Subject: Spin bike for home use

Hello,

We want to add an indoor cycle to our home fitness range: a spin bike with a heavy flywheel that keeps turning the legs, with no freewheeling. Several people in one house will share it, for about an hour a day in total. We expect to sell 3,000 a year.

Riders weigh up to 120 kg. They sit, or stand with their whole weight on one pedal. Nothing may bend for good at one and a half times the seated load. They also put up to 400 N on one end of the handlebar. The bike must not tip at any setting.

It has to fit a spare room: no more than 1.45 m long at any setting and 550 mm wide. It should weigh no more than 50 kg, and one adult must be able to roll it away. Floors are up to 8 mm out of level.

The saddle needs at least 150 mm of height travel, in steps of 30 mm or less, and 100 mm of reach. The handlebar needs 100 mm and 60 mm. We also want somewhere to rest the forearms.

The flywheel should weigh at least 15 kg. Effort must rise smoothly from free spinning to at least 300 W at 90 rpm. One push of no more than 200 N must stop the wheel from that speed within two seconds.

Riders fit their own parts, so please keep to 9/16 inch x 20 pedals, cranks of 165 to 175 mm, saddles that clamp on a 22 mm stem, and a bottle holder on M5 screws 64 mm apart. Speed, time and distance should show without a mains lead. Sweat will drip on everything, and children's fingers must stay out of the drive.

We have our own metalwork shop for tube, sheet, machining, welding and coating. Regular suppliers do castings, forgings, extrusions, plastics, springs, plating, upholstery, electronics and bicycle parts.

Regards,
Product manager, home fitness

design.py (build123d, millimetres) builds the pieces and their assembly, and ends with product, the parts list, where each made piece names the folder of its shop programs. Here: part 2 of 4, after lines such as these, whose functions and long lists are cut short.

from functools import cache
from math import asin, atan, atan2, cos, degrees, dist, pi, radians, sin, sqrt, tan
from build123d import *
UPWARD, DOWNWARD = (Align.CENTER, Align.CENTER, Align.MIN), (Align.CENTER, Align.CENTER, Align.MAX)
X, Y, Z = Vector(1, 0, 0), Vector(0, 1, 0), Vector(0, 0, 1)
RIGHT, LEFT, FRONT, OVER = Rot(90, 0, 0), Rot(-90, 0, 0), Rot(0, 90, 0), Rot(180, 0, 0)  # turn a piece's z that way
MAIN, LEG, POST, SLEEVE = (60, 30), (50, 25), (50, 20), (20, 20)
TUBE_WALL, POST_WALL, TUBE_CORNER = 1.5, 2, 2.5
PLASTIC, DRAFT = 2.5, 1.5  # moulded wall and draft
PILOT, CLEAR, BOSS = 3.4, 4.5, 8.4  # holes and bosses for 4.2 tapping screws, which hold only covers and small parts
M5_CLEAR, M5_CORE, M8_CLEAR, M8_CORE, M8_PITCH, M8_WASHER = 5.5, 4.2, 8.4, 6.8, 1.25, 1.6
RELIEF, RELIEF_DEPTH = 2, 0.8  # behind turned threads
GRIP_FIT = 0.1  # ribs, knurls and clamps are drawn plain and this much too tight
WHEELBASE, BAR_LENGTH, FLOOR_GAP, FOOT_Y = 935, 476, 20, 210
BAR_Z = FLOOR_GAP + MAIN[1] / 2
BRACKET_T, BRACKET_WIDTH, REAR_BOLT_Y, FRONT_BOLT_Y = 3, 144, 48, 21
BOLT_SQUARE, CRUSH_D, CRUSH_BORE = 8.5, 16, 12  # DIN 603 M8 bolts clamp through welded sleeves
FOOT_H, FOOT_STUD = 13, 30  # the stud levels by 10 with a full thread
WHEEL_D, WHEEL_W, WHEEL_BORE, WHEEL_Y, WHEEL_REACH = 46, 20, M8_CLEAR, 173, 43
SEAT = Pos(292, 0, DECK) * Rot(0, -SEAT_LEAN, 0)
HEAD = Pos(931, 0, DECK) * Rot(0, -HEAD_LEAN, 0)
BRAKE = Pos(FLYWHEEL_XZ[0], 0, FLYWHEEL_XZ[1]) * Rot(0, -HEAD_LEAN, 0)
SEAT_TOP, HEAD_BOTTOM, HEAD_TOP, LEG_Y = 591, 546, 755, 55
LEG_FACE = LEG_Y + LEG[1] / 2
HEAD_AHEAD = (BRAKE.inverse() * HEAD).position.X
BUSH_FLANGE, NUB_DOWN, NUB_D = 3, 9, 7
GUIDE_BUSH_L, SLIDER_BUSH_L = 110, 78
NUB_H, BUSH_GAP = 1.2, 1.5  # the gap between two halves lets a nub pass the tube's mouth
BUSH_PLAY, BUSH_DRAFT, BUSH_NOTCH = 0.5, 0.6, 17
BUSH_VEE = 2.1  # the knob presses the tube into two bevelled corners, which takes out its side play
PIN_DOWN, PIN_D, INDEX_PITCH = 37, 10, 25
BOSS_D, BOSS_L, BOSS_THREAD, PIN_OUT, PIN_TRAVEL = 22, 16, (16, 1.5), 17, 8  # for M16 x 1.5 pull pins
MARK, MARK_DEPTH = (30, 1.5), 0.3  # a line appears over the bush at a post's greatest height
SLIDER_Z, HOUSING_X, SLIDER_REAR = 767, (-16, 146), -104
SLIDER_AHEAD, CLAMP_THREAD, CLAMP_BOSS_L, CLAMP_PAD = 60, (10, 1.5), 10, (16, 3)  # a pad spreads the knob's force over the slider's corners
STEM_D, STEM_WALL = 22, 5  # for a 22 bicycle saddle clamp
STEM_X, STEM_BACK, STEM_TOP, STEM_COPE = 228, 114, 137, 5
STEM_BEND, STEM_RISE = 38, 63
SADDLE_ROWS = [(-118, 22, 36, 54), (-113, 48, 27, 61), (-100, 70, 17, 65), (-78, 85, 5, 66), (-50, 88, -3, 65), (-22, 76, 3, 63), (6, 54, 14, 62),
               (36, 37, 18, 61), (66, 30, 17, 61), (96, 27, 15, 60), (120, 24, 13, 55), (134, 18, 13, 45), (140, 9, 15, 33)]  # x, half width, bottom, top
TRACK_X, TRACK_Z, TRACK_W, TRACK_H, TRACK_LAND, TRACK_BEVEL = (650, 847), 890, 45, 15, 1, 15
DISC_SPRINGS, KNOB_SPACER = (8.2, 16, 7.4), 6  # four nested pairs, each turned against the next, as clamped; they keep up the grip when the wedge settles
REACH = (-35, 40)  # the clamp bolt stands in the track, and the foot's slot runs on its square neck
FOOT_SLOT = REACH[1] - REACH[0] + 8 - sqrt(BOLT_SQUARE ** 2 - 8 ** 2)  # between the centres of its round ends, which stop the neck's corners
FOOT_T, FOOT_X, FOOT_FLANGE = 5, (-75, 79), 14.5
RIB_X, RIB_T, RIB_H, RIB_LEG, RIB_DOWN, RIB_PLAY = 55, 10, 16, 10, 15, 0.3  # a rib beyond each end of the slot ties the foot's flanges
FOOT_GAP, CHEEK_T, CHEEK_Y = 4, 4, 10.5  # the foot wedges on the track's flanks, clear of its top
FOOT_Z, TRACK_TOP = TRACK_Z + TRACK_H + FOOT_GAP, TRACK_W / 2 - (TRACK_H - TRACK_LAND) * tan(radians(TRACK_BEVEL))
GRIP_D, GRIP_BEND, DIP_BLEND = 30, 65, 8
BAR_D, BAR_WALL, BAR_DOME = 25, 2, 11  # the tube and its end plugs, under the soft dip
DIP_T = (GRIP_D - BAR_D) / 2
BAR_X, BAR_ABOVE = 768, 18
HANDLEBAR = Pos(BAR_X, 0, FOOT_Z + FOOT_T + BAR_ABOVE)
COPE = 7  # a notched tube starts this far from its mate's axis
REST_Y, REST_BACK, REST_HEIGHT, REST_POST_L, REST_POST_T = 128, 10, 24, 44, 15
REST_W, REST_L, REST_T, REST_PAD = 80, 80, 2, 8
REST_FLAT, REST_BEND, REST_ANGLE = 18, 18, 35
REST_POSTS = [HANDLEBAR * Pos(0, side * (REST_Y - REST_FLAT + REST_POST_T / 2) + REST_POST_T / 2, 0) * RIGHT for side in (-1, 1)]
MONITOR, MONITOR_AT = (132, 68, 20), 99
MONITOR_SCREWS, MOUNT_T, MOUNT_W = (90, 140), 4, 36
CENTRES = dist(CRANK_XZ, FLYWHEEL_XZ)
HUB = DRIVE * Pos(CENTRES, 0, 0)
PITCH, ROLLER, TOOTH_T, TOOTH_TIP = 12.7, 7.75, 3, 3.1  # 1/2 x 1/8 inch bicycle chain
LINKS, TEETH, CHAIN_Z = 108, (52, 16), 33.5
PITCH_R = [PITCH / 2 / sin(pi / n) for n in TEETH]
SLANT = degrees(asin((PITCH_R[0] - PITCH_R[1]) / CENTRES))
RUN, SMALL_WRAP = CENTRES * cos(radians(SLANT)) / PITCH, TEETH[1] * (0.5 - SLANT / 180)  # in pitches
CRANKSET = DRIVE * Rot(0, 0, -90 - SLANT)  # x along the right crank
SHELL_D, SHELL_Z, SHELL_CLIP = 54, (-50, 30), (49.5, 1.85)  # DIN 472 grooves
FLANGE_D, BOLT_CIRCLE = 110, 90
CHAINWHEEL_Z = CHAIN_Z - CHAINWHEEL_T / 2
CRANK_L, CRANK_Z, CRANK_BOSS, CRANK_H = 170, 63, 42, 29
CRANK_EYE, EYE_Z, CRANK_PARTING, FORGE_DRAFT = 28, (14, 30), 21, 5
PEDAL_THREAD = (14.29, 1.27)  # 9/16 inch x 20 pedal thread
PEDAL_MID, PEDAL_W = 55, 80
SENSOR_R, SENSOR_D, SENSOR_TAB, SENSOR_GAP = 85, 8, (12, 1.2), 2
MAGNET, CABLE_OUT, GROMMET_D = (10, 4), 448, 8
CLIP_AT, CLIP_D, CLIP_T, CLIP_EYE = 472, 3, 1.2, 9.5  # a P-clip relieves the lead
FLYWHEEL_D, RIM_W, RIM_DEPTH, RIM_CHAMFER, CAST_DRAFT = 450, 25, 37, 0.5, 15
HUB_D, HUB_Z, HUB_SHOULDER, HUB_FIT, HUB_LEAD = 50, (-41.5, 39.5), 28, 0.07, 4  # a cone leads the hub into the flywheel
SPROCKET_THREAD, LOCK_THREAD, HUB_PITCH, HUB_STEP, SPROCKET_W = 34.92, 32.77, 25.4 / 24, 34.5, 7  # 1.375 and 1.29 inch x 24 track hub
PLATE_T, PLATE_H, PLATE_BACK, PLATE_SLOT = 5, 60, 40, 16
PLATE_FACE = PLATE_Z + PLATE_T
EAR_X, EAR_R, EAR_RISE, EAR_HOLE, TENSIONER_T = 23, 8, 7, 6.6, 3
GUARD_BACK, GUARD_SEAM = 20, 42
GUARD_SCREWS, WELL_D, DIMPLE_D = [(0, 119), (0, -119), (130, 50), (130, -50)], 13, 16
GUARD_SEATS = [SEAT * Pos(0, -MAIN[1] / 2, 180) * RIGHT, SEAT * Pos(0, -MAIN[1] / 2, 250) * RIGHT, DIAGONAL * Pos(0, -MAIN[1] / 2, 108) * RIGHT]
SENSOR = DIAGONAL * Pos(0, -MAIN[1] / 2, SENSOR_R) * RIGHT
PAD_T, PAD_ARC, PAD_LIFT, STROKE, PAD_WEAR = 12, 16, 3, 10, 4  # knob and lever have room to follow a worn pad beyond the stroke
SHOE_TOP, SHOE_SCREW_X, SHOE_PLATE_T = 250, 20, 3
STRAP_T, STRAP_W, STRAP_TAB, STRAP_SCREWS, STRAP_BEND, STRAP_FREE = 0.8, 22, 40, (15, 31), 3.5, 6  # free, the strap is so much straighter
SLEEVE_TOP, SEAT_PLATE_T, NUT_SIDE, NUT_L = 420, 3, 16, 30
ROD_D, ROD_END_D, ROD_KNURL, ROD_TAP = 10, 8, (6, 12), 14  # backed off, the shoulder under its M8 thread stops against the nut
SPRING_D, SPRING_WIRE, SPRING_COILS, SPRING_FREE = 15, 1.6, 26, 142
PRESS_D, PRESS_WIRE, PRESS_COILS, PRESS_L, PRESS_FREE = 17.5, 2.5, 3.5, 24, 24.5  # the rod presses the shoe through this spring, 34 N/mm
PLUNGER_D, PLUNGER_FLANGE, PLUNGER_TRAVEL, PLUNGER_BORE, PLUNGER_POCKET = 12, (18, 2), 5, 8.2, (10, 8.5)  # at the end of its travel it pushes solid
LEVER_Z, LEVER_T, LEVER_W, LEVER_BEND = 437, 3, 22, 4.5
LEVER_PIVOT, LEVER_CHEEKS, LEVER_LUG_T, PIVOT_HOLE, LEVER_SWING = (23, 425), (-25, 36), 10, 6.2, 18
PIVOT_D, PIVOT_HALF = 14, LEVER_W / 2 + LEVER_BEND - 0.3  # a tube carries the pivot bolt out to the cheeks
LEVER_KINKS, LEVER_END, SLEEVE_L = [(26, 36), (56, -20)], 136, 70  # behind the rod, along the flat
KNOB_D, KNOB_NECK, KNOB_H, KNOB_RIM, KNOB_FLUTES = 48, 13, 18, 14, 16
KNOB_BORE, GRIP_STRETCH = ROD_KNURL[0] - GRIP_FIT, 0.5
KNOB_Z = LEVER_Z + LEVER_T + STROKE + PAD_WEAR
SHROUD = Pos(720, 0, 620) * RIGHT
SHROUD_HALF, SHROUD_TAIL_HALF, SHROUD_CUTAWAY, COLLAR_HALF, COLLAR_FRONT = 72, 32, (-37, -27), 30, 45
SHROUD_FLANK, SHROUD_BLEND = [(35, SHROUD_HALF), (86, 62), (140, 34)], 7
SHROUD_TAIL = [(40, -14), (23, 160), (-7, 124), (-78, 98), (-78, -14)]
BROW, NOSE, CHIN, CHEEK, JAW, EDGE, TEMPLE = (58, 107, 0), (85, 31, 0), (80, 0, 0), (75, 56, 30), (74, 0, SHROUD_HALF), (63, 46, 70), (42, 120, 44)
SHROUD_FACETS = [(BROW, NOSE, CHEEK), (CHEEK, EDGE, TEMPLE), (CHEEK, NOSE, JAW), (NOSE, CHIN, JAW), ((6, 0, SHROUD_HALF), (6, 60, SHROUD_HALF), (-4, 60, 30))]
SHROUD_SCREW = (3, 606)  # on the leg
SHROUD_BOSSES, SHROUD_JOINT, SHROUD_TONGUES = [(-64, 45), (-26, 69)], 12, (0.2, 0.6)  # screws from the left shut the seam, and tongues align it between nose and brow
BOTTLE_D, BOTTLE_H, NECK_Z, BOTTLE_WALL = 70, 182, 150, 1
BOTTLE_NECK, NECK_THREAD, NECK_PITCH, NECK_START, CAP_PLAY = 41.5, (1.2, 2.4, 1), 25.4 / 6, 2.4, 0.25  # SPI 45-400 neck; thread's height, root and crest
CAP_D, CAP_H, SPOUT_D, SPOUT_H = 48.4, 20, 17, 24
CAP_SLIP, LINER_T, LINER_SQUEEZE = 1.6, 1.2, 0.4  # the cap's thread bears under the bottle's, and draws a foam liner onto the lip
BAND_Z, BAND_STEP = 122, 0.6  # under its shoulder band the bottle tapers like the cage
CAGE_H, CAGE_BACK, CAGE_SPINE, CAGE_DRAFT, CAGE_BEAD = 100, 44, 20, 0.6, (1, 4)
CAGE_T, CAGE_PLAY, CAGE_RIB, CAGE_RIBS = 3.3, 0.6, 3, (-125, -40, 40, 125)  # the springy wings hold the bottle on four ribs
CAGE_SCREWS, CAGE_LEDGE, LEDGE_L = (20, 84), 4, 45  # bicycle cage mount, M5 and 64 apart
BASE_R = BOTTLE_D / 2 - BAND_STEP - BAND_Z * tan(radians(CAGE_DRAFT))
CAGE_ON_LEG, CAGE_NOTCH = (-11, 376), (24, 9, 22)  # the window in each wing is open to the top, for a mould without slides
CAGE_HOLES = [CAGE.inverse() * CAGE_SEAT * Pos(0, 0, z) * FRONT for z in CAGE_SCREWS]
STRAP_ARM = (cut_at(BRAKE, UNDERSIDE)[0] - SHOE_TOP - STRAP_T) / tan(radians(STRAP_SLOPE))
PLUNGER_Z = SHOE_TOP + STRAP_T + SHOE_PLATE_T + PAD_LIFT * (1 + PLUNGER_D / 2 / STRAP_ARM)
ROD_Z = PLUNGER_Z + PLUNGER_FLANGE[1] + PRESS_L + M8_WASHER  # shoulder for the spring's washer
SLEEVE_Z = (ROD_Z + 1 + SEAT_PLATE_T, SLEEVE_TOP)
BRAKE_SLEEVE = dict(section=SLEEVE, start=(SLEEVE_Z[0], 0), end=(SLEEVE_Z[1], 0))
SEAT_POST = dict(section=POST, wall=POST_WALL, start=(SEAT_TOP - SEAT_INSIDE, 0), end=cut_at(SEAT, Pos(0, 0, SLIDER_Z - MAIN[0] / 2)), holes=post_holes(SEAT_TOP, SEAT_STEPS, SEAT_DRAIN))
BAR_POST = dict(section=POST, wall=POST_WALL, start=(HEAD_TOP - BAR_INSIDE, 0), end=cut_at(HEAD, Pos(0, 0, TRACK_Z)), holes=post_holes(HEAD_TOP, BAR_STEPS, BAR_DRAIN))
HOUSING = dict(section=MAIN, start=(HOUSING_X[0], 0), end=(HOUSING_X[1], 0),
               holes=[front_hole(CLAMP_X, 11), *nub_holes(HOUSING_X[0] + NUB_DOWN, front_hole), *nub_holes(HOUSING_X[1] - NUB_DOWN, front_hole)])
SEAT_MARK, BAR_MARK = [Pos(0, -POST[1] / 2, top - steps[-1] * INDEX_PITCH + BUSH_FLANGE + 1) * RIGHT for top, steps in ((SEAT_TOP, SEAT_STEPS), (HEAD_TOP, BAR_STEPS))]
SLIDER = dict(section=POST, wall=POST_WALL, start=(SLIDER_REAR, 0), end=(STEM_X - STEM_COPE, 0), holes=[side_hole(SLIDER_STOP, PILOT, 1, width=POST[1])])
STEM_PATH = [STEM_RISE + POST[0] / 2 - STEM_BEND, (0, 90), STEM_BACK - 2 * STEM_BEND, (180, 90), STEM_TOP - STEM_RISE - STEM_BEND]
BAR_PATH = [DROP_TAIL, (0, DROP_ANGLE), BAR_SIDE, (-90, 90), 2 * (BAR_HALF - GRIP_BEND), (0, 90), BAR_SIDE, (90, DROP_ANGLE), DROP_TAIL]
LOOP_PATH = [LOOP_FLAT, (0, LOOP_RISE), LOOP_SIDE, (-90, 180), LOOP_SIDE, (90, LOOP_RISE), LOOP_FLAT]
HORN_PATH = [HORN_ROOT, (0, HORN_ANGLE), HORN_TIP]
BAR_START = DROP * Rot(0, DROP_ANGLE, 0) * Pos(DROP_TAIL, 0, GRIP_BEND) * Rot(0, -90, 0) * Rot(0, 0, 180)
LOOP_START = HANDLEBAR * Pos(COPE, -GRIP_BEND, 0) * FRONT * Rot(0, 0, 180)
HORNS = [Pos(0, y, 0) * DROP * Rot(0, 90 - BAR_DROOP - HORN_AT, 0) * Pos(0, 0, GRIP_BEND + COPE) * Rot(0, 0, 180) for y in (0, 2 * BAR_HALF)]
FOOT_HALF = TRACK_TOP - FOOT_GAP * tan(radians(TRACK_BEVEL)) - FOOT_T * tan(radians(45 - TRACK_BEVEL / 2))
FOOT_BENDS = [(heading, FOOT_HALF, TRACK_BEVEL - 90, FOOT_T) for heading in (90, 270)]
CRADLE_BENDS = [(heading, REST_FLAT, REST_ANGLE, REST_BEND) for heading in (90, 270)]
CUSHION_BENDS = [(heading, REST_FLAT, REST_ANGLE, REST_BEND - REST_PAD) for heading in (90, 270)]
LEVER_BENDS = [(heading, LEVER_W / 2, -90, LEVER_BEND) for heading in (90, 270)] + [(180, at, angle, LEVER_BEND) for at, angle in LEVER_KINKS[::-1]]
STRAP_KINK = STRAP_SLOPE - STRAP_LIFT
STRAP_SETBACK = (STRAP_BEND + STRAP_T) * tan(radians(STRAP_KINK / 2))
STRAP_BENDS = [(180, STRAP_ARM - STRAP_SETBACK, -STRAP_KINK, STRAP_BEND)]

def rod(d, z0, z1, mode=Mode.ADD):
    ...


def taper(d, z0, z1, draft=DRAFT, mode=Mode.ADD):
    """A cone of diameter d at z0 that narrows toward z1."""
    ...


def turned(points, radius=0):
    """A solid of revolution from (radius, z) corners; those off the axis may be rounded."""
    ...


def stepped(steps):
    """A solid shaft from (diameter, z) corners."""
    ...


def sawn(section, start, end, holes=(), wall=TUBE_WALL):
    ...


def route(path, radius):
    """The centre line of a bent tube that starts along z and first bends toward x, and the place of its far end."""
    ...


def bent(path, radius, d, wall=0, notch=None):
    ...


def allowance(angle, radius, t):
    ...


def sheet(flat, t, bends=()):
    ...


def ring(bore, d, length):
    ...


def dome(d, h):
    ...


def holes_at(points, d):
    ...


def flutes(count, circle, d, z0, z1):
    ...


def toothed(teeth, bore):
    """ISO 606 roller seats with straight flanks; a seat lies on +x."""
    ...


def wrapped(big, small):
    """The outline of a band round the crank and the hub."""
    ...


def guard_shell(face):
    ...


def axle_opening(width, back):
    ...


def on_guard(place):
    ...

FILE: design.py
def make_inner_guard():
    with BuildPart() as guard:
        add(guard_shell(GUARD_BACK))
        with Locations(*GUARD_SCREWS):  # wells for the screws that join the halves
            taper(WELL_D, GUARD_SEAM, GUARD_BACK, -1)
            taper(WELL_D - 4.2, GUARD_SEAM - PLASTIC, GUARD_BACK, -1, Mode.SUBTRACT)
            Hole(CLEAR / 2)
        with Locations(*map(on_guard, GUARD_SEATS)):  # dimples that stand on the frame
            taper(DIMPLE_D, MAIN[1] / 2, GUARD_BACK, -30)
            taper(DIMPLE_D - 4, MAIN[1] / 2 + PLASTIC, GUARD_BACK + PLASTIC, -30, Mode.SUBTRACT)
            Hole(CLEAR / 2)
        with Locations(on_guard(SENSOR)):
            Hole(SENSOR_D / 2 + 3)
        Hole(SHELL_D / 2 + 4)
        axle_opening(PLATE_H + 4, PLATE_BACK - PLATE_H / 2)
    return guard.part


# ---- Head shroud

COLLAR = Plane(SHROUD.inverse() * HEAD * Pos(0, 0, HEAD_TOP - PIN_DOWN) * RIGHT)
SHROUD_SEAT = HEAD * Pos(SHROUD_SCREW[0], -LEG_FACE, SHROUD_SCREW[1]) * RIGHT


@cache
def shroud_form(inset):
    """The right half as a solid set in by inset, lying with its seam on z = 0; it runs on past its lower edge."""
    low = SHROUD_TAIL[0][1]
    with BuildPart() as bell:
        with BuildSketch(Plane.YZ.offset(-70)):
            with BuildLine():
                arc = ThreePointArc(*[(y, z - inset) for y, z in SHROUD_FLANK])
                Polyline(arc @ 1, ((arc @ 1).X, 0), (low, 0), (low, SHROUD_HALF - inset), arc @ 0)
            make_face()
        extrude(amount=200)
        for corners in SHROUD_FACETS:
            a, b, c = map(Vector, corners)
            normal = (b - a).cross(c - a)
            split(bisect_by=Plane(a, z_dir=normal * normal.Z).offset(-inset), keep=Keep.BOTTOM)
        fillet(bell.edges().filter_by(GeomType.ELLIPSE), SHROUD_BLEND - inset)
    with BuildPart() as tail:
        with BuildSketch() as side:
            Polygon(*SHROUD_TAIL, align=None)
            if inset:
                offset(amount=-inset, kind=Kind.INTERSECTION)
            fillet(side.vertices().group_by(Axis.X)[0].sort_by(Axis.Y)[-1], 14 - inset)
        extrude(amount=SHROUD_TAIL_HALF - inset, taper=DRAFT)
        fillet(tail.faces().sort_by(Axis.Z)[-1].edges().sort_by(Axis.X)[:3], 7 - inset)
    with BuildPart() as collar:
        with BuildSketch(COLLAR):
            Rectangle(COLLAR_FRONT - inset, 2 * (PIN_DOWN - 1 - inset), align=(Align.MIN, Align.CENTER))
        extrude(amount=COLLAR_HALF - inset, taper=DRAFT)
        fillet(collar.faces().sort_by(Axis.Z)[-1].edges().sort_by(Axis.X)[1:3], 20 - inset)
        fillet([e for e in collar.faces().sort_by(Axis.X)[-1].edges() if e.center().Z > 1], 8 - inset)
    with BuildPart() as form:
        add([bell.part, tail.part, collar.part])
    return form.part


def shroud_tongue(share):
    """A rib behind the front wall, which runs on past the seam and bears inside the other half."""
    along = Vector(BROW) - Vector(NOSE)
    seam = Plane(Vector(NOSE) + along * share, x_dir=along.cross(Z), z_dir=Z)
    with BuildPart() as rib:
        with BuildSketch(seam):
            Rectangle(18, 1.4)
        extrude(amount=SHROUD_HALF, taper=-0.5)
        add(shroud_form(PLASTIC / 2), mode=Mode.INTERSECT)
        with BuildSketch(seam):
            with Locations((-9, 0)):
                Rectangle(9 - PLASTIC - 0.2, 1.4, align=(Align.MIN, Align.CENTER))
        extrude(amount=-5, taper=DRAFT)
    return rib.part


def shroud_half(tongue):
    with BuildPart() as shroud:
        add(shroud_form(0))
        add(shroud_form(PLASTIC), mode=Mode.SUBTRACT)
        add(shroud_tongue(tongue))
        for x, slope in ((0, 0), SHROUD_CUTAWAY):
            split(bisect_by=Plane((x, 0, 0), z_dir=Y.rotate(Axis.X, 1).rotate(Axis.Z, slope)))
        with BuildSketch(COLLAR):  # opening for head tube, rod and lever
            with Locations((MAIN[0] / 2 + 2, PIN_DOWN + 10)):
                Rectangle(160, 85, align=(Align.MAX, Align.MAX))
        extrude(amount=21, taper=DRAFT, mode=Mode.SUBTRACT)
        with Locations(COLLAR.location * FRONT):
            rod(BOSS_D + 1, 0, 2 * COLLAR_FRONT, Mode.SUBTRACT)
        with Locations(SHROUD.inverse() * SHROUD_SEAT):
            rod(9, 0, 3)
            Hole(CLEAR / 2)
    return shroud.part


def make_right_shroud():
    with BuildPart() as shroud:
        add(shroud_half(SHROUD_TONGUES[0]))
        with Locations(*SHROUD_BOSSES):
            taper(BOSS, SHROUD_JOINT, SHROUD_TAIL_HALF - 2, -0.5)
            taper(PILOT, SHROUD_JOINT, SHROUD_TAIL_HALF - PLASTIC, 0.6, Mode.SUBTRACT)
    return shroud.part


def make_left_shroud():
    with BuildPart() as shroud:
        add(shroud_half(SHROUD_TONGUES[1]))
        with Locations(*SHROUD_BOSSES):  # wells for the screws, which reach across the seam
            taper(WELL_D, -SHROUD_JOINT, SHROUD_TAIL_HALF - 2, -0.6)
            taper(WELL_D - 4.2, PLASTIC - SHROUD_JOINT, SHROUD_HALF, -0.6, Mode.SUBTRACT)
            Hole(CLEAR / 2)
        mirror(about=Plane.XY, mode=Mode.REPLACE)
    return shroud.part


# ---- Brake

def make_brake_sleeve():
    return sawn(**BRAKE_SLEEVE)

def spring_seat_flat():
    with BuildSketch() as flat:
        RectangleRounded(*SLEEVE, TUBE_CORNER)
        Circle(ROD_D / 2 + 0.2, mode=Mode.SUBTRACT)
    return flat.sketch


def make_spring_seat():
    return sheet(spring_seat_flat(), SEAT_PLATE_T)


def lever_lug_flat():
    """Its flat top stops the lever; behind the pivot it is round."""
    with BuildSketch() as flat:
        with Locations((SLEEVE[0] / 2, LEVER_Z)):
            Rectangle(HEAD_AHEAD - MAIN[0] / 2 - SLEEVE[0] / 2, 36, align=(Align.MIN, Align.MAX))
        fillet(flat.vertices().group_by(Axis.Y)[-1].sort_by(Axis.X)[0], LEVER_PIVOT[0] - SLEEVE[0] / 2 + 1)
    return flat.sketch


def make_lever_lug():
    with BuildPart() as lug:
        extrude(lever_lug_flat(), LEVER_LUG_T)
        with Locations(LEVER_PIVOT):
            Hole(PIVOT_D / 2 + 0.1)
    return lug.part


def make_pivot_tube():
    return ring(PIVOT_HOLE, PIVOT_D, 2 * PIVOT_HALF)


def make_brake_nut():
    with BuildPart() as nut:
        Box(NUT_SIDE, NUT_SIDE, NUT_L, align=DOWNWARD)
        Hole(ROD_END_D / 2)  # M8
    return nut.part


ROD_L, ROD_SHOULDER, ROD_STUB = KNOB_Z - ROD_Z, LEVER_Z - NUT_L - ROD_Z, ROD_Z - PLUNGER_Z - PLUNGER_POCKET[1]

PLUNGER_L = PLUNGER_FLANGE[1] + PRESS_L - PLUNGER_TRAVEL


def make_brake_rod():
    with BuildPart() as part:
        rod(ROD_D, 0, ROD_SHOULDER)
        rod(ROD_END_D - 2 * RELIEF_DEPTH, ROD_SHOULDER, ROD_SHOULDER + RELIEF)
        rod(ROD_END_D, ROD_SHOULDER + RELIEF, ROD_L)  # M8
        rod(ROD_KNURL[0], ROD_L, ROD_L + ROD_KNURL[1])  # knurled
        rod(ROD_END_D, -ROD_STUB, 0)  # the plunger slides here
        rod(5, -ROD_STUB, ROD_TAP - ROD_STUB, Mode.SUBTRACT)  # M5
        rod(M5_CORE, -ROD_STUB, ROD_TAP + 2 - ROD_STUB, Mode.SUBTRACT)
    return part.part


PLUNGER_STEPS = [(PLUNGER_D, 0), (PLUNGER_FLANGE[0], 0.5), PLUNGER_FLANGE, (PLUNGER_D, PLUNGER_FLANGE[1]), (PLUNGER_D, PLUNGER_L)]  # crowned, as the shoe tilts under it


def make_brake_plunger():
    with BuildPart() as plunger:
        add(stepped(PLUNGER_STEPS))
        Hole(PLUNGER_BORE / 2)
        rod(PLUNGER_POCKET[0], 0, PLUNGER_POCKET[1], Mode.SUBTRACT)
    return plunger.part


def make_pressure_spring():
    return ring(PRESS_D - 2 * PRESS_WIRE, PRESS_D, PRESS_L)


SPRING_L = LEVER_Z - NUT_L - SLEEVE_Z[0]


def make_brake_spring():
    return ring(SPRING_D - 2 * SPRING_WIRE, SPRING_D, SPRING_L)


def knob_moulding():
    skirt = KNOB_H - KNOB_RIM
    with BuildPart() as knob:
        taper(KNOB_D, skirt, KNOB_H)
        fillet(knob.edges().sort_by(Axis.Z)[-1], 3)
        with PolarLocations(KNOB_D / 2 + 2, KNOB_FLUTES, 180 / KNOB_FLUTES):
            taper(6, skirt, KNOB_H, -DRAFT, Mode.SUBTRACT)
        taper(KNOB_D - 7, skirt, KNOB_H - 3, mode=Mode.SUBTRACT)
        taper(KNOB_NECK, 0, KNOB_H - 3, -0.6)
        taper(KNOB_BORE - 0.3, 0, KNOB_H - 3, 0.6, Mode.SUBTRACT)
    return knob.part


def make_brake_knob():
    with BuildPart() as knob:
        add(knob_moulding())
        rod(KNOB_BORE, 0, ROD_KNURL[1] + 1, Mode.SUBTRACT)
    return knob.part


LEVER_EAR = LEVER_W / 2 + allowance(90, LEVER_BEND, LEVER_T) + LEVER_Z - LEVER_PIVOT[1] - LEVER_BEND  # the pivot's line in the flat
LEVER_HOLE = Pos(LEVER_PIVOT[0], 0, LEVER_PIVOT[1] - LEVER_Z) * RIGHT


def lever_flat():
    with BuildSketch() as flat:
        with Locations((sum(LEVER_CHEEKS) / 2, 0)):
            RectangleRounded(LEVER_CHEEKS[1] - LEVER_CHEEKS[0], 2 * (LEVER_EAR + 9), 6)
        with Locations((-LEVER_END, 0)):
            RectangleRounded(LEVER_END, LEVER_W, 3, align=(Align.MIN, Align.CENTER))
        with Locations((2, 0)):
            SlotCenterToCenter(6, ROD_END_D + 1, mode=Mode.SUBTRACT)
        holes_at([(14 - LEVER_END, y) for y in (-LEVER_W / 2, LEVER_W / 2)], 5)  # the stretched grip sinks into these notches
    return flat.sketch


def make_brake_lever():
    with BuildPart() as lever:
        add(sheet(lever_flat(), LEVER_T, LEVER_BENDS))
        with Locations(LEVER_HOLE):
            Hole(PIVOT_HOLE / 2)
    return lever.part


def lever_tip():
    """The underside of the lever's end, with z along the handle."""
    here, done = Rot(0, 0, 180), 0
    for at, angle in LEVER_KINKS:
        lift = LEVER_BEND + LEVER_T if angle > 0 else -LEVER_BEND
        here *= Pos(at - done, 0, lift) * Rot(0, -angle, 0) * Pos(0, 0, -lift)
        done = at + allowance(angle, LEVER_BEND, LEVER_T)
    return here * Pos(LEVER_END - done, 0, LEVER_T / 2) * FRONT


GRIP_POCKET = (LEVER_T - GRIP_STRETCH, LEVER_W - GRIP_STRETCH, SLEEVE_L)


def make_lever_grip():
    with BuildPart() as grip:
        with BuildSketch(Plane.XY.offset(-SLEEVE_L)):
            RectangleRounded(LEVER_T + 4.4, LEVER_W + 4.4, 2.4)
        extrude(amount=SLEEVE_L + 2, taper=0.5)
        fillet(grip.faces().sort_by(Axis.Z)[-1].edges(), 1.5)
        Box(*GRIP_POCKET, align=DOWNWARD, mode=Mode.SUBTRACT)
    return grip.part


def strap_flat():
    shift = STRAP_ARM - 2 * STRAP_SETBACK + allowance(STRAP_KINK, STRAP_BEND, STRAP_T)
    with BuildSketch() as flat:
        with Locations((SHOE_SCREW_X + 9, 0)):
            RectangleRounded(SHOE_SCREW_X + 9 + shift + STRAP_TAB, STRAP_W, 4, align=(Align.MAX, Align.CENTER))
        holes_at([(SHOE_SCREW_X, 0), (-SHOE_SCREW_X, 0)], CLEAR)
        holes_at([(-shift - s, 0) for s in STRAP_SCREWS], M5_CLEAR)
    return flat.sketch


def make_brake_strap():
    return sheet(strap_flat(), STRAP_T, STRAP_BENDS)


def shoe_plate_flat():
    """It spreads the rod's force over the shoe's ribs and bosses."""
    with BuildSketch() as flat:
        RectangleRounded(2 * (SHOE_SCREW_X + 9), STRAP_W, 4)
        holes_at([(SHOE_SCREW_X, 0), (-SHOE_SCREW_X, 0)], CLEAR)
    return flat.sketch


def make_shoe_plate():
    return sheet(shoe_plate_flat(), SHOE_PLATE_T)


SHOE_R, SHOE_L = FLYWHEEL_D / 2 + PAD_T, 72


def shoe_form(inset):
    with BuildPart() as form:
        with BuildSketch(Plane.XY.offset(SHOE_TOP)):
            RectangleRounded(SHOE_L - 2 * inset, RIM_W + 2 - 2 * inset, 4 - inset)
        extrude(amount=-2 * PAD_T, taper=DRAFT)
        Cylinder(SHOE_R + inset, 2 * RIM_W, rotation=(90, 0, 0), mode=Mode.SUBTRACT)
    return form.part


def make_brake_shoe():
    with BuildPart() as shoe:
        add(shoe_form(0))
        add(shoe_form(PLASTIC), mode=Mode.SUBTRACT)
        with BuildSketch(Plane.XY.offset(SHOE_TOP)):
            with GridLocations(8, 0, 3, 1):
                Rectangle(1.8, RIM_W - 2)  # ribs under the rod
        extrude(amount=SHOE_R + 1 - SHOE_TOP, taper=-0.5)
        with Locations((-SHOE_SCREW_X, 0), (SHOE_SCREW_X, 0)):
            taper(BOSS, SHOE_TOP, SHOE_R + 0.5, -1)
            taper(PILOT, SHOE_TOP, SHOE_R + 2, 0.6, Mode.SUBTRACT)
    return shoe.part


def make_brake_pad():
    """Felt, curved to the rim; its rear end lies at the origin."""
    with BuildPart() as pad:
        with BuildSketch(Plane.YZ):
            Rectangle(RIM_W, PAD_T, align=(Align.CENTER, Align.MIN))
        revolve(axis=Axis((0, 0, -FLYWHEEL_D / 2), Y), revolution_arc=PAD_ARC)
    return pad.part


# ---- Saddle side

BUSH_OUT, BUSH_IN = [size - 2 * TUBE_WALL for size in MAIN], [size + 2 * BUSH_PLAY for size in POST]


def bush_block(size, y0, y1, corner, blend=fillet):
    """Half a tube section with draft all round, standing on the seam."""
    half, high = size[0] / 2, size[1] / 2
    lean = high * tan(radians(BUSH_DRAFT))
    with BuildPart() as block:
        with BuildSketch(Plane.XZ.offset(-y1)) as section:
            Polygon((-half, 0), (half, 0), (half - lean, high), (lean - half, high), align=None)
            blend(section.vertices().group_by(Axis.Y)[-1], corner)
        extrude(amount=y1 - y0)
        for y, way in ((y0, 1), (y1, -1)):
            split(bisect_by=Plane((0, y, 0), z_dir=(0, way * high, -lean)))
    return block.part


def bush_hollow(order):
    wide, high = BUSH_IN[::order]
    return bush_block((wide + high * tan(radians(BUSH_DRAFT)), high), -2 * GUIDE_BUSH_L, GUIDE_BUSH_L, BUSH_VEE, chamfer)


def half_bush(length, order, notch):
    """One of a pair. Its nub is hooked into the outer tube, and the inner tube keeps it there. The mouth is at y = 0."""
    outside = BUSH_OUT[::order]
    with BuildPart() as bush:
        add(bush_block(outside, -length, BUSH_FLANGE / 2, 2))
        add(bush_block([size + 2 for size in MAIN[::order]], 0, BUSH_FLANGE, 3))
        with Locations((0, -NUB_DOWN, 0)):
            taper(NUB_D, outside[1] / 2 - 0.2, outside[1] / 2 + NUB_H, 10)
        split(bisect_by=Plane.XY.offset(BUSH_GAP / 2))
        add(bush_hollow(order), mode=Mode.SUBTRACT)
        with Locations(Pos(0, -PIN_DOWN, 0) * notch):
            Hole(BUSH_NOTCH / 2)
    return bush.part


def make_guide_bush():
    return half_bush(GUIDE_BUSH_L, 1, FRONT)


def make_slider_bush():
    return half_bush(SLIDER_BUSH_L, -1, Location())


def marked_post(tube, mark):
    with BuildPart() as post:
        add(sawn(**tube))
        with BuildSketch(mark):
            SlotOverall(*MARK)
        extrude(amount=-MARK_DEPTH, mode=Mode.SUBTRACT)
    return post.part


def make_seat_post():
    return marked_post(SEAT_POST, SEAT_MARK)


def make_slider_housing():
    return sawn(**HOUSING)


def make_slider_boss():
    return ring(CLAMP_THREAD[0], BOSS_D, CLAMP_BOSS_L)


def clamp_pad_flat():
    with BuildSketch() as flat:
        Circle(CLAMP_PAD[0] / 2)
    return flat.sketch


def make_clamp_pad():
    return sheet(clamp_pad_flat(), CLAMP_PAD[1])


def make_slider():
    with BuildPart() as slider:
        add(sawn(**SLIDER))
        with Locations((0, 0, STEM_X)):
            Cylinder(STEM_D / 2, 2 * POST[0], rotation=(0, 90, 0), mode=Mode.SUBTRACT)
    return slider.part


def make_saddle_stem():
    return bent(STEM_PATH, STEM_BEND, STEM_D, STEM_WALL)


# ---- Handlebar

BAR_ENDS = [BAR_START * OVER, BAR_START * route(BAR_PATH, GRIP_BEND)[1], *[horn * route(HORN_PATH, GRIP_BEND)[1] for horn in HORNS]]


def make_bar_post():
    return marked_post(BAR_POST, BAR_MARK)


def make_bar_track():
    """The clamp bolt stands at x = 0."""
    half = TRACK_W / 2
    with BuildPart() as track:
        with BuildSketch(Plane.YZ.offset(TRACK_X[0] - BAR_X)):
            Polygon((-half, 0), (half, 0), (half, TRACK_LAND), (TRACK_TOP, TRACK_H), (-TRACK_TOP, TRACK_H), (-half, TRACK_LAND), align=None)
        extrude(amount=TRACK_X[1] - TRACK_X[0])
        Hole(M8_CLEAR / 2)
    return track.part


def bar_foot_flat():
    with BuildSketch() as flat:
        with Locations((sum(FOOT_X) / 2, 0)):
            RectangleRounded(FOOT_X[1] - FOOT_X[0], 2 * (FOOT_HALF + allowance(90 - TRACK_BEVEL, FOOT_T, FOOT_T) + FOOT_FLANGE), 3)
    return flat.sketch


def foot_slot():
    with BuildSketch() as slot:
        with Locations((-sum(REACH) / 2, 0)):
            SlotCenterToCenter(FOOT_SLOT, BOLT_SQUARE)
    return slot.sketch


def make_bar_foot():
    with BuildPart() as foot:
        add(sheet(bar_foot_flat(), FOOT_T, FOOT_BENDS))
        extrude(foot_slot(), FOOT_T, mode=Mode.SUBTRACT)
    return foot.part


def bar_rib_flat():
    """It straddles the foot, whose underside is at y = 0."""
    lean = radians(TRACK_BEVEL)
    with BuildSketch() as flat:
        for out, top, mode in ((RIB_LEG, FOOT_T + RIB_H, Mode.ADD), (RIB_PLAY, FOOT_T, Mode.SUBTRACT)):
            with BuildSketch(mode=mode) as arch:
                half = TRACK_TOP + (FOOT_T + out) / cos(lean) + (RIB_DOWN - FOOT_GAP) * tan(lean)
                with Locations((0, -RIB_DOWN)):
                    Trapezoid(2 * half, RIB_DOWN + top, 90 - TRACK_BEVEL, align=(Align.CENTER, Align.MIN))
                fillet(arch.vertices().group_by(Axis.Y)[-1], 2 * FOOT_T)
        fillet(flat.vertices().group_by(Axis.Y)[0].sort_by(Axis.X)[::3], 2)
    return flat.sketch


def make_bar_rib():
    return sheet(bar_rib_flat(), RIB_T)


def cheek_flat():
    with BuildSketch() as flat:
        with Locations((0, -BAR_ABOVE)):
            Rectangle(2 * RIB_X, RIB_H, align=(Align.CENTER, Align.MIN))
        Circle(BAR_D / 2, mode=Mode.SUBTRACT)
    return flat.sketch


def make_bar_cheek():
    return sheet(cheek_flat(), CHEEK_T)


def make_main_bar():
    return bent(BAR_PATH, GRIP_BEND, BAR_D, BAR_WALL)


def make_centre_loop():
    return bent(LOOP_PATH, GRIP_BEND, BAR_D, BAR_WALL, RIGHT)


def make_horn():
    return bent(HORN_PATH, GRIP_BEND, BAR_D, BAR_WALL, FRONT)


def bar_form(d, branch_d, head, blend=0):
    """Bar, loop and horns as solid rods with domed ends; the branches run in to their mate's axis."""
    main = BAR_START * bent(BAR_PATH, GRIP_BEND, d)
    loop, horn = [LOOP_PATH[0] + COPE, *LOOP_PATH[1:-1], LOOP_PATH[-1] + COPE], [HORN_PATH[0] + COPE, *HORN_PATH[1:]]
    branches = [start * Pos(0, 0, -COPE) * bent(path, GRIP_BEND, branch_d) for start, path in zip((LOOP_START, *HORNS), (loop, horn, horn))]
    with BuildPart() as form:
        add([main, *branches])
        if blend:
            fillet(new_edges(main, *branches, combined=form.part), blend)
        add([end * dome(size, head) for end, size in zip(BAR_ENDS, (d, d, branch_d, branch_d))])
    return form.part


def make_bar_dip():
    """The middle of the bar and the posts of the elbow rests are masked."""
    with BuildPart() as dip:
        add(bar_form(GRIP_D, GRIP_D - 1, BAR_DOME + DIP_T, DIP_BLEND))
        with Locations(HANDLEBAR):
            Box(2 * GRIP_D, MOUNT_W + 4, 2 * GRIP_D, mode=Mode.SUBTRACT)
        with Locations(*[post * Pos(0, 1, 0) for post in REST_POSTS]):
            Box(REST_POST_L, REST_HEIGHT, REST_POST_T, align=(Align.CENTER, Align.MIN, Align.MIN), mode=Mode.SUBTRACT)
        add(bar_form(BAR_D, BAR_D, BAR_DOME), mode=Mode.SUBTRACT)
    return dip.part


def rest_post_flat():
    with BuildSketch() as flat:
        with Locations((0, REST_HEIGHT)):
            Rectangle(REST_POST_L, REST_HEIGHT - 2, align=(Align.CENTER, Align.MAX))
        fillet(flat.vertices().group_by(Axis.Y)[-1], 8)
        Circle(BAR_D / 2, mode=Mode.SUBTRACT)
    return flat.sketch


def make_rest_post():
    return sheet(rest_post_flat(), REST_POST_T)


def rest_flat(short=0):
    with BuildSketch() as flat:
        RectangleRounded(REST_L, REST_W - short, 9)
    return flat.sketch


CUSHION_SHORT = 2 * (allowance(REST_ANGLE, REST_BEND, REST_T) - allowance(REST_ANGLE, REST_BEND - REST_PAD, REST_PAD))


def make_elbow_rest():
    return sheet(rest_flat(), REST_T, CRADLE_BENDS)


def make_elbow_pad():
    return sheet(rest_flat(CUSHION_SHORT), REST_PAD, CUSHION_BENDS)

def monitor_mount_flat():
    with BuildSketch() as flat:
        with Locations((BAR_D / 2, 0)):
            Rectangle(MONITOR_SCREWS[1] + 12 - BAR_D / 2, MOUNT_W, align=(Align.MIN, Align.CENTER))
        fillet(flat.vertices().group_by(Axis.X)[-1], 8)
        holes_at([(x, 0) for x in MONITOR_SCREWS], M5_CLEAR)
    return flat.sketch


def make_monitor_mount():
    return sheet(monitor_mount_flat(), MOUNT_T)


# ---- Bottle and cage

def cage_form(inset):
    with BuildPart() as form:
        with BuildSketch(Plane.XY.offset(inset)):
            Circle(BASE_R + CAGE_PLAY + CAGE_T - inset)
            Rectangle(CAGE_BACK - inset, CAGE_SPINE - 2 * inset, align=(Align.MIN, Align.CENTER))
        extrude(amount=CAGE_H - inset, taper=-CAGE_DRAFT)
        if not inset:  # a bead stiffens the upper edge
            taper(2 * (BASE_R + CAGE_PLAY + CAGE_T + CAGE_H * tan(radians(CAGE_DRAFT)) + CAGE_BEAD[0]), CAGE_H, CAGE_H - CAGE_BEAD[1], 5)
    return form.part


def cage_pocket():
    with BuildPart() as pocket:
        add(cage_form(CAGE_T))
        with Locations(*[Rot(0, 0, angle) * Pos(BASE_R + CAGE_RIB / 2, 0, CAGE_LEDGE) * Rot(0, CAGE_DRAFT, 0) for angle in CAGE_RIBS]):
            rod(CAGE_RIB, -CAGE_LEDGE, CAGE_H, Mode.SUBTRACT)
    return pocket.part

def cage_moulding():
    """Two wings on a spine, and a ledge for the bottle."""
    with BuildPart() as cage:
        add(cage_form(0))
        add(cage_pocket(), mode=Mode.SUBTRACT)
        with BuildSketch(Plane.XZ):
            with BuildLine():
                wing = Spline((-27, CAGE_H + 1), (-25, 70), (-18, 60), (0, 54), (20, 36), (30, -1), tangents=((0.05, -1), (0.1, -1)))
                Polyline(wing @ 1, (-BOTTLE_D, -1), (-BOTTLE_D, CAGE_H + 1), wing @ 0)
            make_face()
            with Locations((CAGE_NOTCH[0], CAGE_H)):
                Ellipse(*CAGE_NOTCH[1:])
        extrude(amount=BOTTLE_D, both=True, mode=Mode.SUBTRACT)
        with BuildSketch():
            with Locations((BOTTLE_D / 2, 0)):
                SlotOverall(2 * LEDGE_L, CAGE_SPINE)
            split(bisect_by=Plane.YZ.offset(BOTTLE_D / 2), keep=Keep.BOTTOM)
        extrude(amount=CAGE_LEDGE, taper=DRAFT)
    return cage.part


def make_bottle_cage():
    with BuildPart() as cage:
        add(cage_moulding())
        with Locations(*CAGE_HOLES):
            rod(M5_CLEAR, -2 * CAGE_T, 1, Mode.SUBTRACT)
    return cage.part


def neck_thread(root, way, top):
    """One right-hand turn that ends at height top, and stands outward (1) or inward (-1) from the radius root."""
    high, wide, crest = NECK_THREAD
    z = top - NECK_PITCH
    with BuildPart() as turn:
        with BuildSketch(Plane.XZ):
            Polygon(*[(root + way * out, z + side * half / 2) for side in (-way, way) for out, half in ((-0.3, wide), (0, wide), (high, crest))[::-side * way]], align=None)
        sweep(path=Edge.make_helix(NECK_PITCH, NECK_PITCH, root, (0, 0, z)), is_frenet=True)
    return turn.part


def bottle_form(inset, top=BOTTLE_H):
    r, neck = BOTTLE_D / 2 - inset, BOTTLE_NECK / 2 - inset
    with BuildPart() as form:
        with BuildSketch(Plane.XZ) as section:
            Polygon((0, inset), (BASE_R - inset, inset), (r - BAND_STEP, BAND_Z), (r, BAND_Z + 2), (r, NECK_Z - 9 - inset / 2), (neck - 2, NECK_Z - inset / 2),
                    (neck - 2, NECK_Z + 8), (neck, NECK_Z + 12), (neck, top), (0, top), align=None)
            fillet([v for v in section.vertices() if v.X > BASE_R - 2 and abs(v.Y - BAND_Z) > 3], 9 - inset)
        revolve(axis=Axis.Z)
        add(neck_thread(neck, 1, BOTTLE_H - NECK_START))
    return form.part


def make_bottle():
    with BuildPart() as bottle:
        add(bottle_form(0))
        add(bottle_form(BOTTLE_WALL), mode=Mode.SUBTRACT)
    return bottle.part


# ---- Bought parts

def make_bottle_cap():
    """Its push-pull spout is shut; the bottle's lip is at z = 0."""
    r, bore, spout, roof = CAP_D / 2, BOTTLE_NECK / 2 + NECK_THREAD[0] + CAP_PLAY, SPOUT_D / 2, LINER_T - LINER_SQUEEZE
    with BuildPart() as cap:
        add(turned([(r + 1.5, 2 - CAP_H), (r + 1.5, 4 - CAP_H), (r + 0.6, 5 - CAP_H), (r + 0.3, 0.5), (r - 1.2, 2), (spout + 4, 2), (spout, 10), (spout - 1, SPOUT_H), (0, SPOUT_H), (0, roof), (bore, roof), (bore, 2 - CAP_H)]))
        add(neck_thread(bore, -1, -NECK_START - CAP_SLIP))
    return cap.part


def make_screw(d, length, head_d, head_h, socket=0):
    with BuildPart() as screw:
        rod(head_d, 0, head_h)
        fillet(screw.edges().sort_by(Axis.Z)[-1], 0.7 * head_h)
        rod(d, -length, 0)
        with BuildSketch(Plane.XY.offset(head_h)):
            if socket:
                RegularPolygon(socket / 2, 6, major_radius=False)
            else:
                Rectangle(d, d / 5)
                Rectangle(d / 5, d)
        extrude(amount=-head_h / 2, mode=Mode.SUBTRACT)
    return screw.part


def hexagon(flats, z0, z1):
    with BuildSketch(Plane.XY.offset(z0)) as section:
        RegularPolygon(flats / 2, 6, major_radius=False)
    extrude(section.sketch, z1 - z0)


def make_nut(d, flats, h, collar=0):
    with BuildPart() as nut:
        hexagon(flats, 0, h)
        if collar:
            rod(flats - 1, h, h + collar)
        Hole(d / 2)
    return nut.part


def make_dome_nut(d, flats):
    with BuildPart() as nut:
        rod(0.95 * flats, 0, 2 * d)
        fillet(nut.edges().sort_by(Axis.Z)[-1], 0.47 * flats)
        hexagon(flats, 0, 0.8 * d)
        rod(d, 0, 1.2 * d, Mode.SUBTRACT)
    return nut.part


def make_carriage_bolt(length):
    with BuildPart() as bolt:
        add(turned([(0, 0), (10, 0), (8, 2.5), (4, 4.2), (0, 4.5)]))
        Box(8, 8, 5, align=DOWNWARD)
        rod(8, -length, 0)
    return bolt.part


def make_crank_bolt():
    with BuildPart() as bolt:
        rod(8, -25, 0)
        hexagon(13, 0, 5.3)
    return bolt.part


def make_rivet_nut(d, body, head, head_t, length):
    with BuildPart() as nut:
        rod(head, 0, head_t)
        rod(body, -length, 0)
        Hole(d / 2)
    return nut.part


def make_circlip(bore, d, t, gap):
    with BuildPart() as clip:
        add(ring(bore, d, t))
        Box(gap, d, 2 * t, align=(Align.CENTER, Align.MAX, Align.CENTER), mode=Mode.SUBTRACT)
    return clip.part


def make_tube_plug():
    with BuildPart() as plug:
        with BuildSketch():
            RectangleRounded(*MAIN, TUBE_CORNER)
        extrude(amount=5)
        fillet(plug.faces().sort_by(Axis.Z)[-1].edges(), 1.5)
        with BuildSketch():
            RectangleRounded(*[size + GRIP_FIT for size in BUSH_OUT], 2)
            RectangleRounded(BUSH_OUT[0] - 4, BUSH_OUT[1] - 4, 1, mode=Mode.SUBTRACT)
        extrude(amount=-17)
    return plug.part


def make_round_plug(d, bore, head, depth):
    with BuildPart() as plug:
        add(dome(d, head))
        rod(bore, -depth, 0)
        rod(bore - 3, -depth, 0, Mode.SUBTRACT)
    return plug.part


def make_levelling_foot():
    with BuildPart() as foot:
        add(turned([(0, 0), (18, 0), (19, 1), (19, 6), (9, FOOT_H), (0, FOOT_H)]))
        rod(8, FOOT_H, FOOT_H + FOOT_STUD)
    return foot.part


def make_sprocket():
    with BuildPart() as sprocket:
        extrude(toothed(TEETH[1], SPROCKET_THREAD).moved(Pos(0, 0, CHAIN_Z - TOOTH_T / 2)), TOOTH_T)
        rod(44, HUB_SHOULDER, CHAIN_Z)
        Hole(SPROCKET_THREAD / 2)
    return sprocket.part


def make_lock_ring():
    with BuildPart() as lock:
        add(ring(LOCK_THREAD, 43, 4.5))
        with PolarLocations(43 / 2, 4):
            Box(4, 5, 10, mode=Mode.SUBTRACT)
    return lock.part


def chain_pin(k):
    """Pins step clockwise from the top of the chainwheel."""
    big, small = PITCH_R
    if k < RUN:
        return Vector(k * PITCH, big).rotate(Axis.Z, -SLANT)
    if k < RUN + SMALL_WRAP:
        return X * CENTRES + Vector(0, small).rotate(Axis.Z, -SLANT - (k - RUN) * 360 / TEETH[1])
    if k < 2 * RUN + SMALL_WRAP:
        return Vector((2 * RUN + SMALL_WRAP - k) * PITCH, -big).rotate(Axis.Z, SLANT)
    return Vector(0, big).rotate(Axis.Z, (LINKS - k) * 360 / TEETH[0] - SLANT)


def make_chain():
    with BuildPart() as chain:  # the side plates run on as two bands
        with BuildSketch(Plane.XY.offset(1.7)):
            for grow, mode in ((4.6, Mode.ADD), (-4.6, Mode.SUBTRACT)):
                add(wrapped(PITCH_R[0] + grow, PITCH_R[1] + grow), mode=mode)
        extrude(amount=2.4)
        mirror(about=Plane.XY)
        with Locations(*map(chain_pin, range(LINKS))):
            Cylinder(ROLLER / 2, 3.4)
    return chain.part


def make_tensioner():
    with BuildPart() as tug:
        rod(24, 0, TENSIONER_T)
        with Locations((15.5, 0, 0)):
            Box(5, 8, EAR_RISE + 3, align=UPWARD)
        Box(16, 8, TENSIONER_T, align=(Align.MIN, Align.CENTER, Align.MIN))
        with Locations(Pos(0, 0, EAR_RISE) * FRONT):
            rod(6, 15, 36)
        rod(12.4, 0, TENSIONER_T, Mode.SUBTRACT)
    return tug.part


def make_pedal_spindle():
    with BuildPart() as spindle:
        rod(PEDAL_THREAD[0], -13, 0)
        hexagon(15, 0, 8)
        rod(12, 8, PEDAL_MID + PEDAL_W / 2 - 8)
        rod(18, 8, PEDAL_MID - PEDAL_W / 2 - 0.1)
    return spindle.part


def make_pedal_body():
    """The toe points along x, the sole stands on +y, the spindle lies along z."""
    with BuildPart() as body:
        Cylinder(10, PEDAL_W)
        with Locations((0, 0, -28), (0, 0, 28)):
            Box(60, 16, 8)
        with Locations((-31, 0, 0), (31, 0, 0)):
            Box(3, 22, PEDAL_W)
            Box(3, 9, 36, mode=Mode.SUBTRACT)
        Hole(12.1 / 2)
    return body.part


def make_toe_cage():
    with BuildPart() as cage:
        with BuildSketch():
            with BuildLine():
                sole = Polyline((32.5, -10), (32.5, 7), (60, 7))
                inside = Spline(sole @ 1, (92, 11), (102, 26), (86, 44), (40, 56), (-24, 64), tangents=((1, 0), (-1, 0.15)))
                outside = Spline((60, 4.5), (94, 9), (105, 26), (88, 46), (40, 58.5), (-24, 66.5), tangents=((1, 0), (-1, 0.15)))
                Polyline(sole @ 0, (35, -10), (35, 4.5), outside @ 0)
                Line(inside @ 1, outside @ 1)
            make_face()
        extrude(amount=32, both=True)
        with BuildSketch(Plane.XZ):
            with Locations((38, 0)):
                RectangleRounded(140, 64, 29)
                Rectangle(70, 64, align=(Align.MAX, Align.CENTER))
        extrude(amount=70, both=True, mode=Mode.INTERSECT)
        with BuildSketch(Plane.XZ.offset(-70)):
            with Locations((-8, 0)):
                SlotOverall(56, 30)
            with Locations((58, 0)):
                SlotOverall(44, 30)
        extrude(amount=40, mode=Mode.SUBTRACT)
        with BuildSketch(Plane.XZ.offset(-20)):
            with Locations((64, 0)):
                SlotOverall(40, 26)
        extrude(amount=20, mode=Mode.SUBTRACT)
    return cage.part


def make_toe_strap():
    with BuildPart() as strap:
        with BuildSketch(Plane.YZ.offset(-24)):
            with Locations((27, 0)):
                RectangleRounded(74, 94, 22)
                offset(amount=-2, mode=Mode.SUBTRACT)
        extrude(amount=13)
        add(make_pedal_body(), mode=Mode.SUBTRACT)
        add(make_toe_cage(), mode=Mode.SUBTRACT)
    return strap.part


def make_buckle():
    with BuildPart() as buckle:
        Box(19, 26, 7, align=UPWARD)
        with Locations((0, 0, 3)):
            Box(13, 14, 4, align=UPWARD, mode=Mode.SUBTRACT)
    return buckle.part


PIN_TIP = (POST[0] - MAIN[0]) / 2 - PIN_OUT


def make_pull_pin_body():
    """Screwed home, its nose clamps the post."""
    with BuildPart() as body:
        rod(BOSS_THREAD[0], PIN_TIP, 0)
        hexagon(19, 0, 3)
        Hole(PIN_D / 2 + 0.03)
    return body.part


def fluted_knob(d, z0, z1):
    add(turned([(0, z0), (d / 2 - 2, z0), (d / 2, z0 + 2), (d / 2, z1 - 5), (d / 2 - 2, z1 - 3.5), (d / 4, z1 - 0.8), (0, z1)]))
    flutes(8, d + 6, 12, z0, z1 - 8)


def make_pull_knob():
    with BuildPart() as knob:
        fluted_knob(54, 3, 31)
        rod(PIN_D, PIN_TIP - PIN_TRAVEL, 3)
    return knob.part


def make_slider_knob():
    """The stud's tip is at the origin."""
    with BuildPart() as knob:
        fluted_knob(52, 23, 48)
        rod(20, 20, 23)
        rod(CLAMP_THREAD[0], 0, 20)
    return knob.part


def make_bar_knob():
    """Its spacer bears at z = 0."""
    with BuildPart() as knob:
        rod(60, 20, 51)
        fillet(knob.edges().sort_by(Axis.Z)[0], 7)
        fillet(knob.edges().sort_by(Axis.Z)[-1], 19)
        rod(34, KNOB_SPACER, 20)
        rod(8, KNOB_SPACER, KNOB_SPACER + 16, Mode.SUBTRACT)
    return knob.part


@cache
def saddle_rails():
    with BuildPart() as rails:
        for side in (-1, 1):
            with BuildLine() as line:
                FilletPolyline((-70, side * 40, 12), (-38, side * 22, -18), (8, side * 22, -16), (52, side * 9, 24), radius=12)
            with BuildSketch(Plane(line.line @ 0, z_dir=line.line % 0)):
                Circle(3.5)
            sweep()
    return rails.part


def make_saddle():
    with BuildPart() as saddle:
        for x, half, bottom, top in SADDLE_ROWS:
            with BuildSketch(Plane.YZ.offset(x)):
                with BuildLine():
                    crown = Spline(*[(half * u, bottom + (top - bottom) * v) for u, v in ((-0.92, 0), (-1, 0.35), (-0.75, 0.85), (0, 1), (0.75, 0.85), (1, 0.35), (0.92, 0))])
                    Line(crown @ 1, crown @ 0)
                make_face()
        loft()
        add(saddle_rails())
    return saddle.part


def make_saddle_clamp():
    with BuildPart() as clamp:
        rod(STEM_D + 6, -35, 2)
        with Locations(Pos(-20, 0, -22) * RIGHT):
            Box(24, 24, 14)
            rod(8, -38, 38)
            for side in (-1, 1):
                rod(26, *sorted((side * 7, side * 28)))
                rod(15, *sorted((side * 28, side * 35)))
        rod(STEM_D - GRIP_FIT, -35, 0, Mode.SUBTRACT)
        Hole(STEM_D / 2 - STEM_WALL)
        add(saddle_rails(), mode=Mode.SUBTRACT)
    return clamp.part


def make_monitor():
    with BuildPart() as monitor:
        with BuildSketch():
            with Locations((MONITOR_AT, 0)):
                RectangleRounded(*MONITOR[:2], 8)
        extrude(amount=MONITOR[2] - 8)
        fillet(monitor.faces().sort_by(Axis.Z)[0].edges(), 4)
        with BuildSketch(Plane.XY.offset(MONITOR[2] - 8)):  # the bezel clips over this rim
            with Locations((MONITOR_AT, 0)):
                RectangleRounded(MONITOR[0] - 6, MONITOR[1] - 6, 5)
        extrude(amount=4, taper=-8)
        with Locations(*[(x, 0) for x in MONITOR_SCREWS]):
            rod(5, 0, 9, Mode.SUBTRACT)
    return monitor.part


def make_monitor_bezel():
    with BuildPart() as bezel:
        with BuildSketch(Plane.XY.offset(MONITOR[2] - 8)):
            with Locations((MONITOR_AT, 0)):
                RectangleRounded(*MONITOR[:2], 8)
        extrude(amount=8)
        fillet(bezel.faces().sort_by(Axis.Z)[-1].edges(), 2)
        with Locations((MONITOR_AT + 15, 0, MONITOR[2])):  # display and key
            Box(80, 52, 2, mode=Mode.SUBTRACT)
            with Locations((-60, 0)):
                Cylinder(9, 3)
        add(make_monitor(), mode=Mode.SUBTRACT)
    return bezel.part


def make_sensor():
    with BuildPart() as sensor:
        with BuildSketch():
            SlotCenterPoint((SENSOR_TAB[0] / 2, 0), (0, 0), 11)
            holes_at([(SENSOR_TAB[0], 0)], CLEAR)
        extrude(amount=SENSOR_TAB[1])
        rod(SENSOR_D, -12, CHAINWHEEL_Z - MAGNET[1] - SENSOR_GAP - MAIN[1] / 2)
    return sensor.part


def make_grommet():
    with BuildPart() as grommet:
        rod(GROMMET_D, -TUBE_WALL, 0)
        rod(12, 0, 1.8)
        rod(12, -TUBE_WALL - 1.8, -TUBE_WALL)
        Hole(5 / 2)
    return grommet.part


def make_p_clip():
    """The lead runs along y."""
    r = CLIP_D / 2 + CLIP_T
    with BuildPart() as clip:
        with BuildSketch():
            RectangleRounded(CLIP_EYE + 5, 10, 1, align=(Align.MIN, Align.CENTER))
            holes_at([(CLIP_EYE, 0)], 4.4)
        extrude(amount=2 * CLIP_T)
        with Locations(Pos(0, 0, r) * RIGHT):
            Cylinder(r, 10)
            Hole(CLIP_D / 2)
    return clip.part


def make_magnet():
    with BuildPart() as magnet:
        rod(MAGNET[0], 0, MAGNET[1])
    return magnet.part


if __name__ == "__main__":
    SIDES = (-1, 1)
    ACROSS, ALONG = RIGHT, FRONT * Rot(0, 0, 90)  # tubes that lie flat
    BARS = [Pos(x, 0, BAR_Z) for x in (0, WHEELBASE)]
    BOLTS = [Pos(x, side * y, 0) for x, y in ((0, REAR_BOLT_Y), (WHEELBASE, FRONT_BOLT_Y)) for side in SIDES]
    FEET = [Pos(x, side * FOOT_Y, 0) for x in (0, WHEELBASE) for side in SIDES]
    WHEELS = [Pos(WHEELBASE + MAIN[0] / 2 + WHEEL_REACH, side * WHEEL_Y, BAR_Z) * RIGHT for side in SIDES]
    AXLE_ENDS = [HUB * turn * Pos(0, 0, PLATE_FACE) for turn in (Location(), OVER)]
    CRANKS = [CRANKSET * turn * Pos(0, 0, CRANK_Z) for turn in (Location(), Rot(0, 180, 0))]
    SPINDLES = [crank * Pos(CRANK_L, 0, EYE_Z[1]) for crank in CRANKS]
    PEDALS = [Pos((spindle * Pos(0, 0, PEDAL_MID)).position) * RIGHT * Rot(0, 0, -90) for spindle in SPINDLES]
    FLANGE_BOLTS = [CRANKSET * place for place in PolarLocations(BOLT_CIRCLE / 2, 4).locations]
    MOUTHS = [SEAT * Pos(0, 0, SEAT_TOP), HEAD * Pos(0, 0, HEAD_TOP), Pos(HOUSING_X[0], 0, SLIDER_Z) * Rot(0, -90, 0), Pos(HOUSING_X[1], 0, SLIDER_Z) * FRONT]
    BUSHES = [mouth * Rot(0, 0, turn + 180 * half) * RIGHT for mouth, turn in zip(MOUTHS, (0, 0, 90, 90)) for half in (0, 1)]
    BOSSES = [mouth * Pos(MAIN[0] / 2, 0, -PIN_DOWN) * FRONT for mouth in MOUTHS[:2]]
    PINS = [boss * Pos(0, 0, PIN_OUT) for boss in BOSSES]
    SLIDE = Pos(0, 0, SLIDER_Z) * FRONT

    LEVER, PLUNGER = BRAKE * Pos(0, 0, LEVER_Z), BRAKE * Pos(0, 0, PLUNGER_Z)
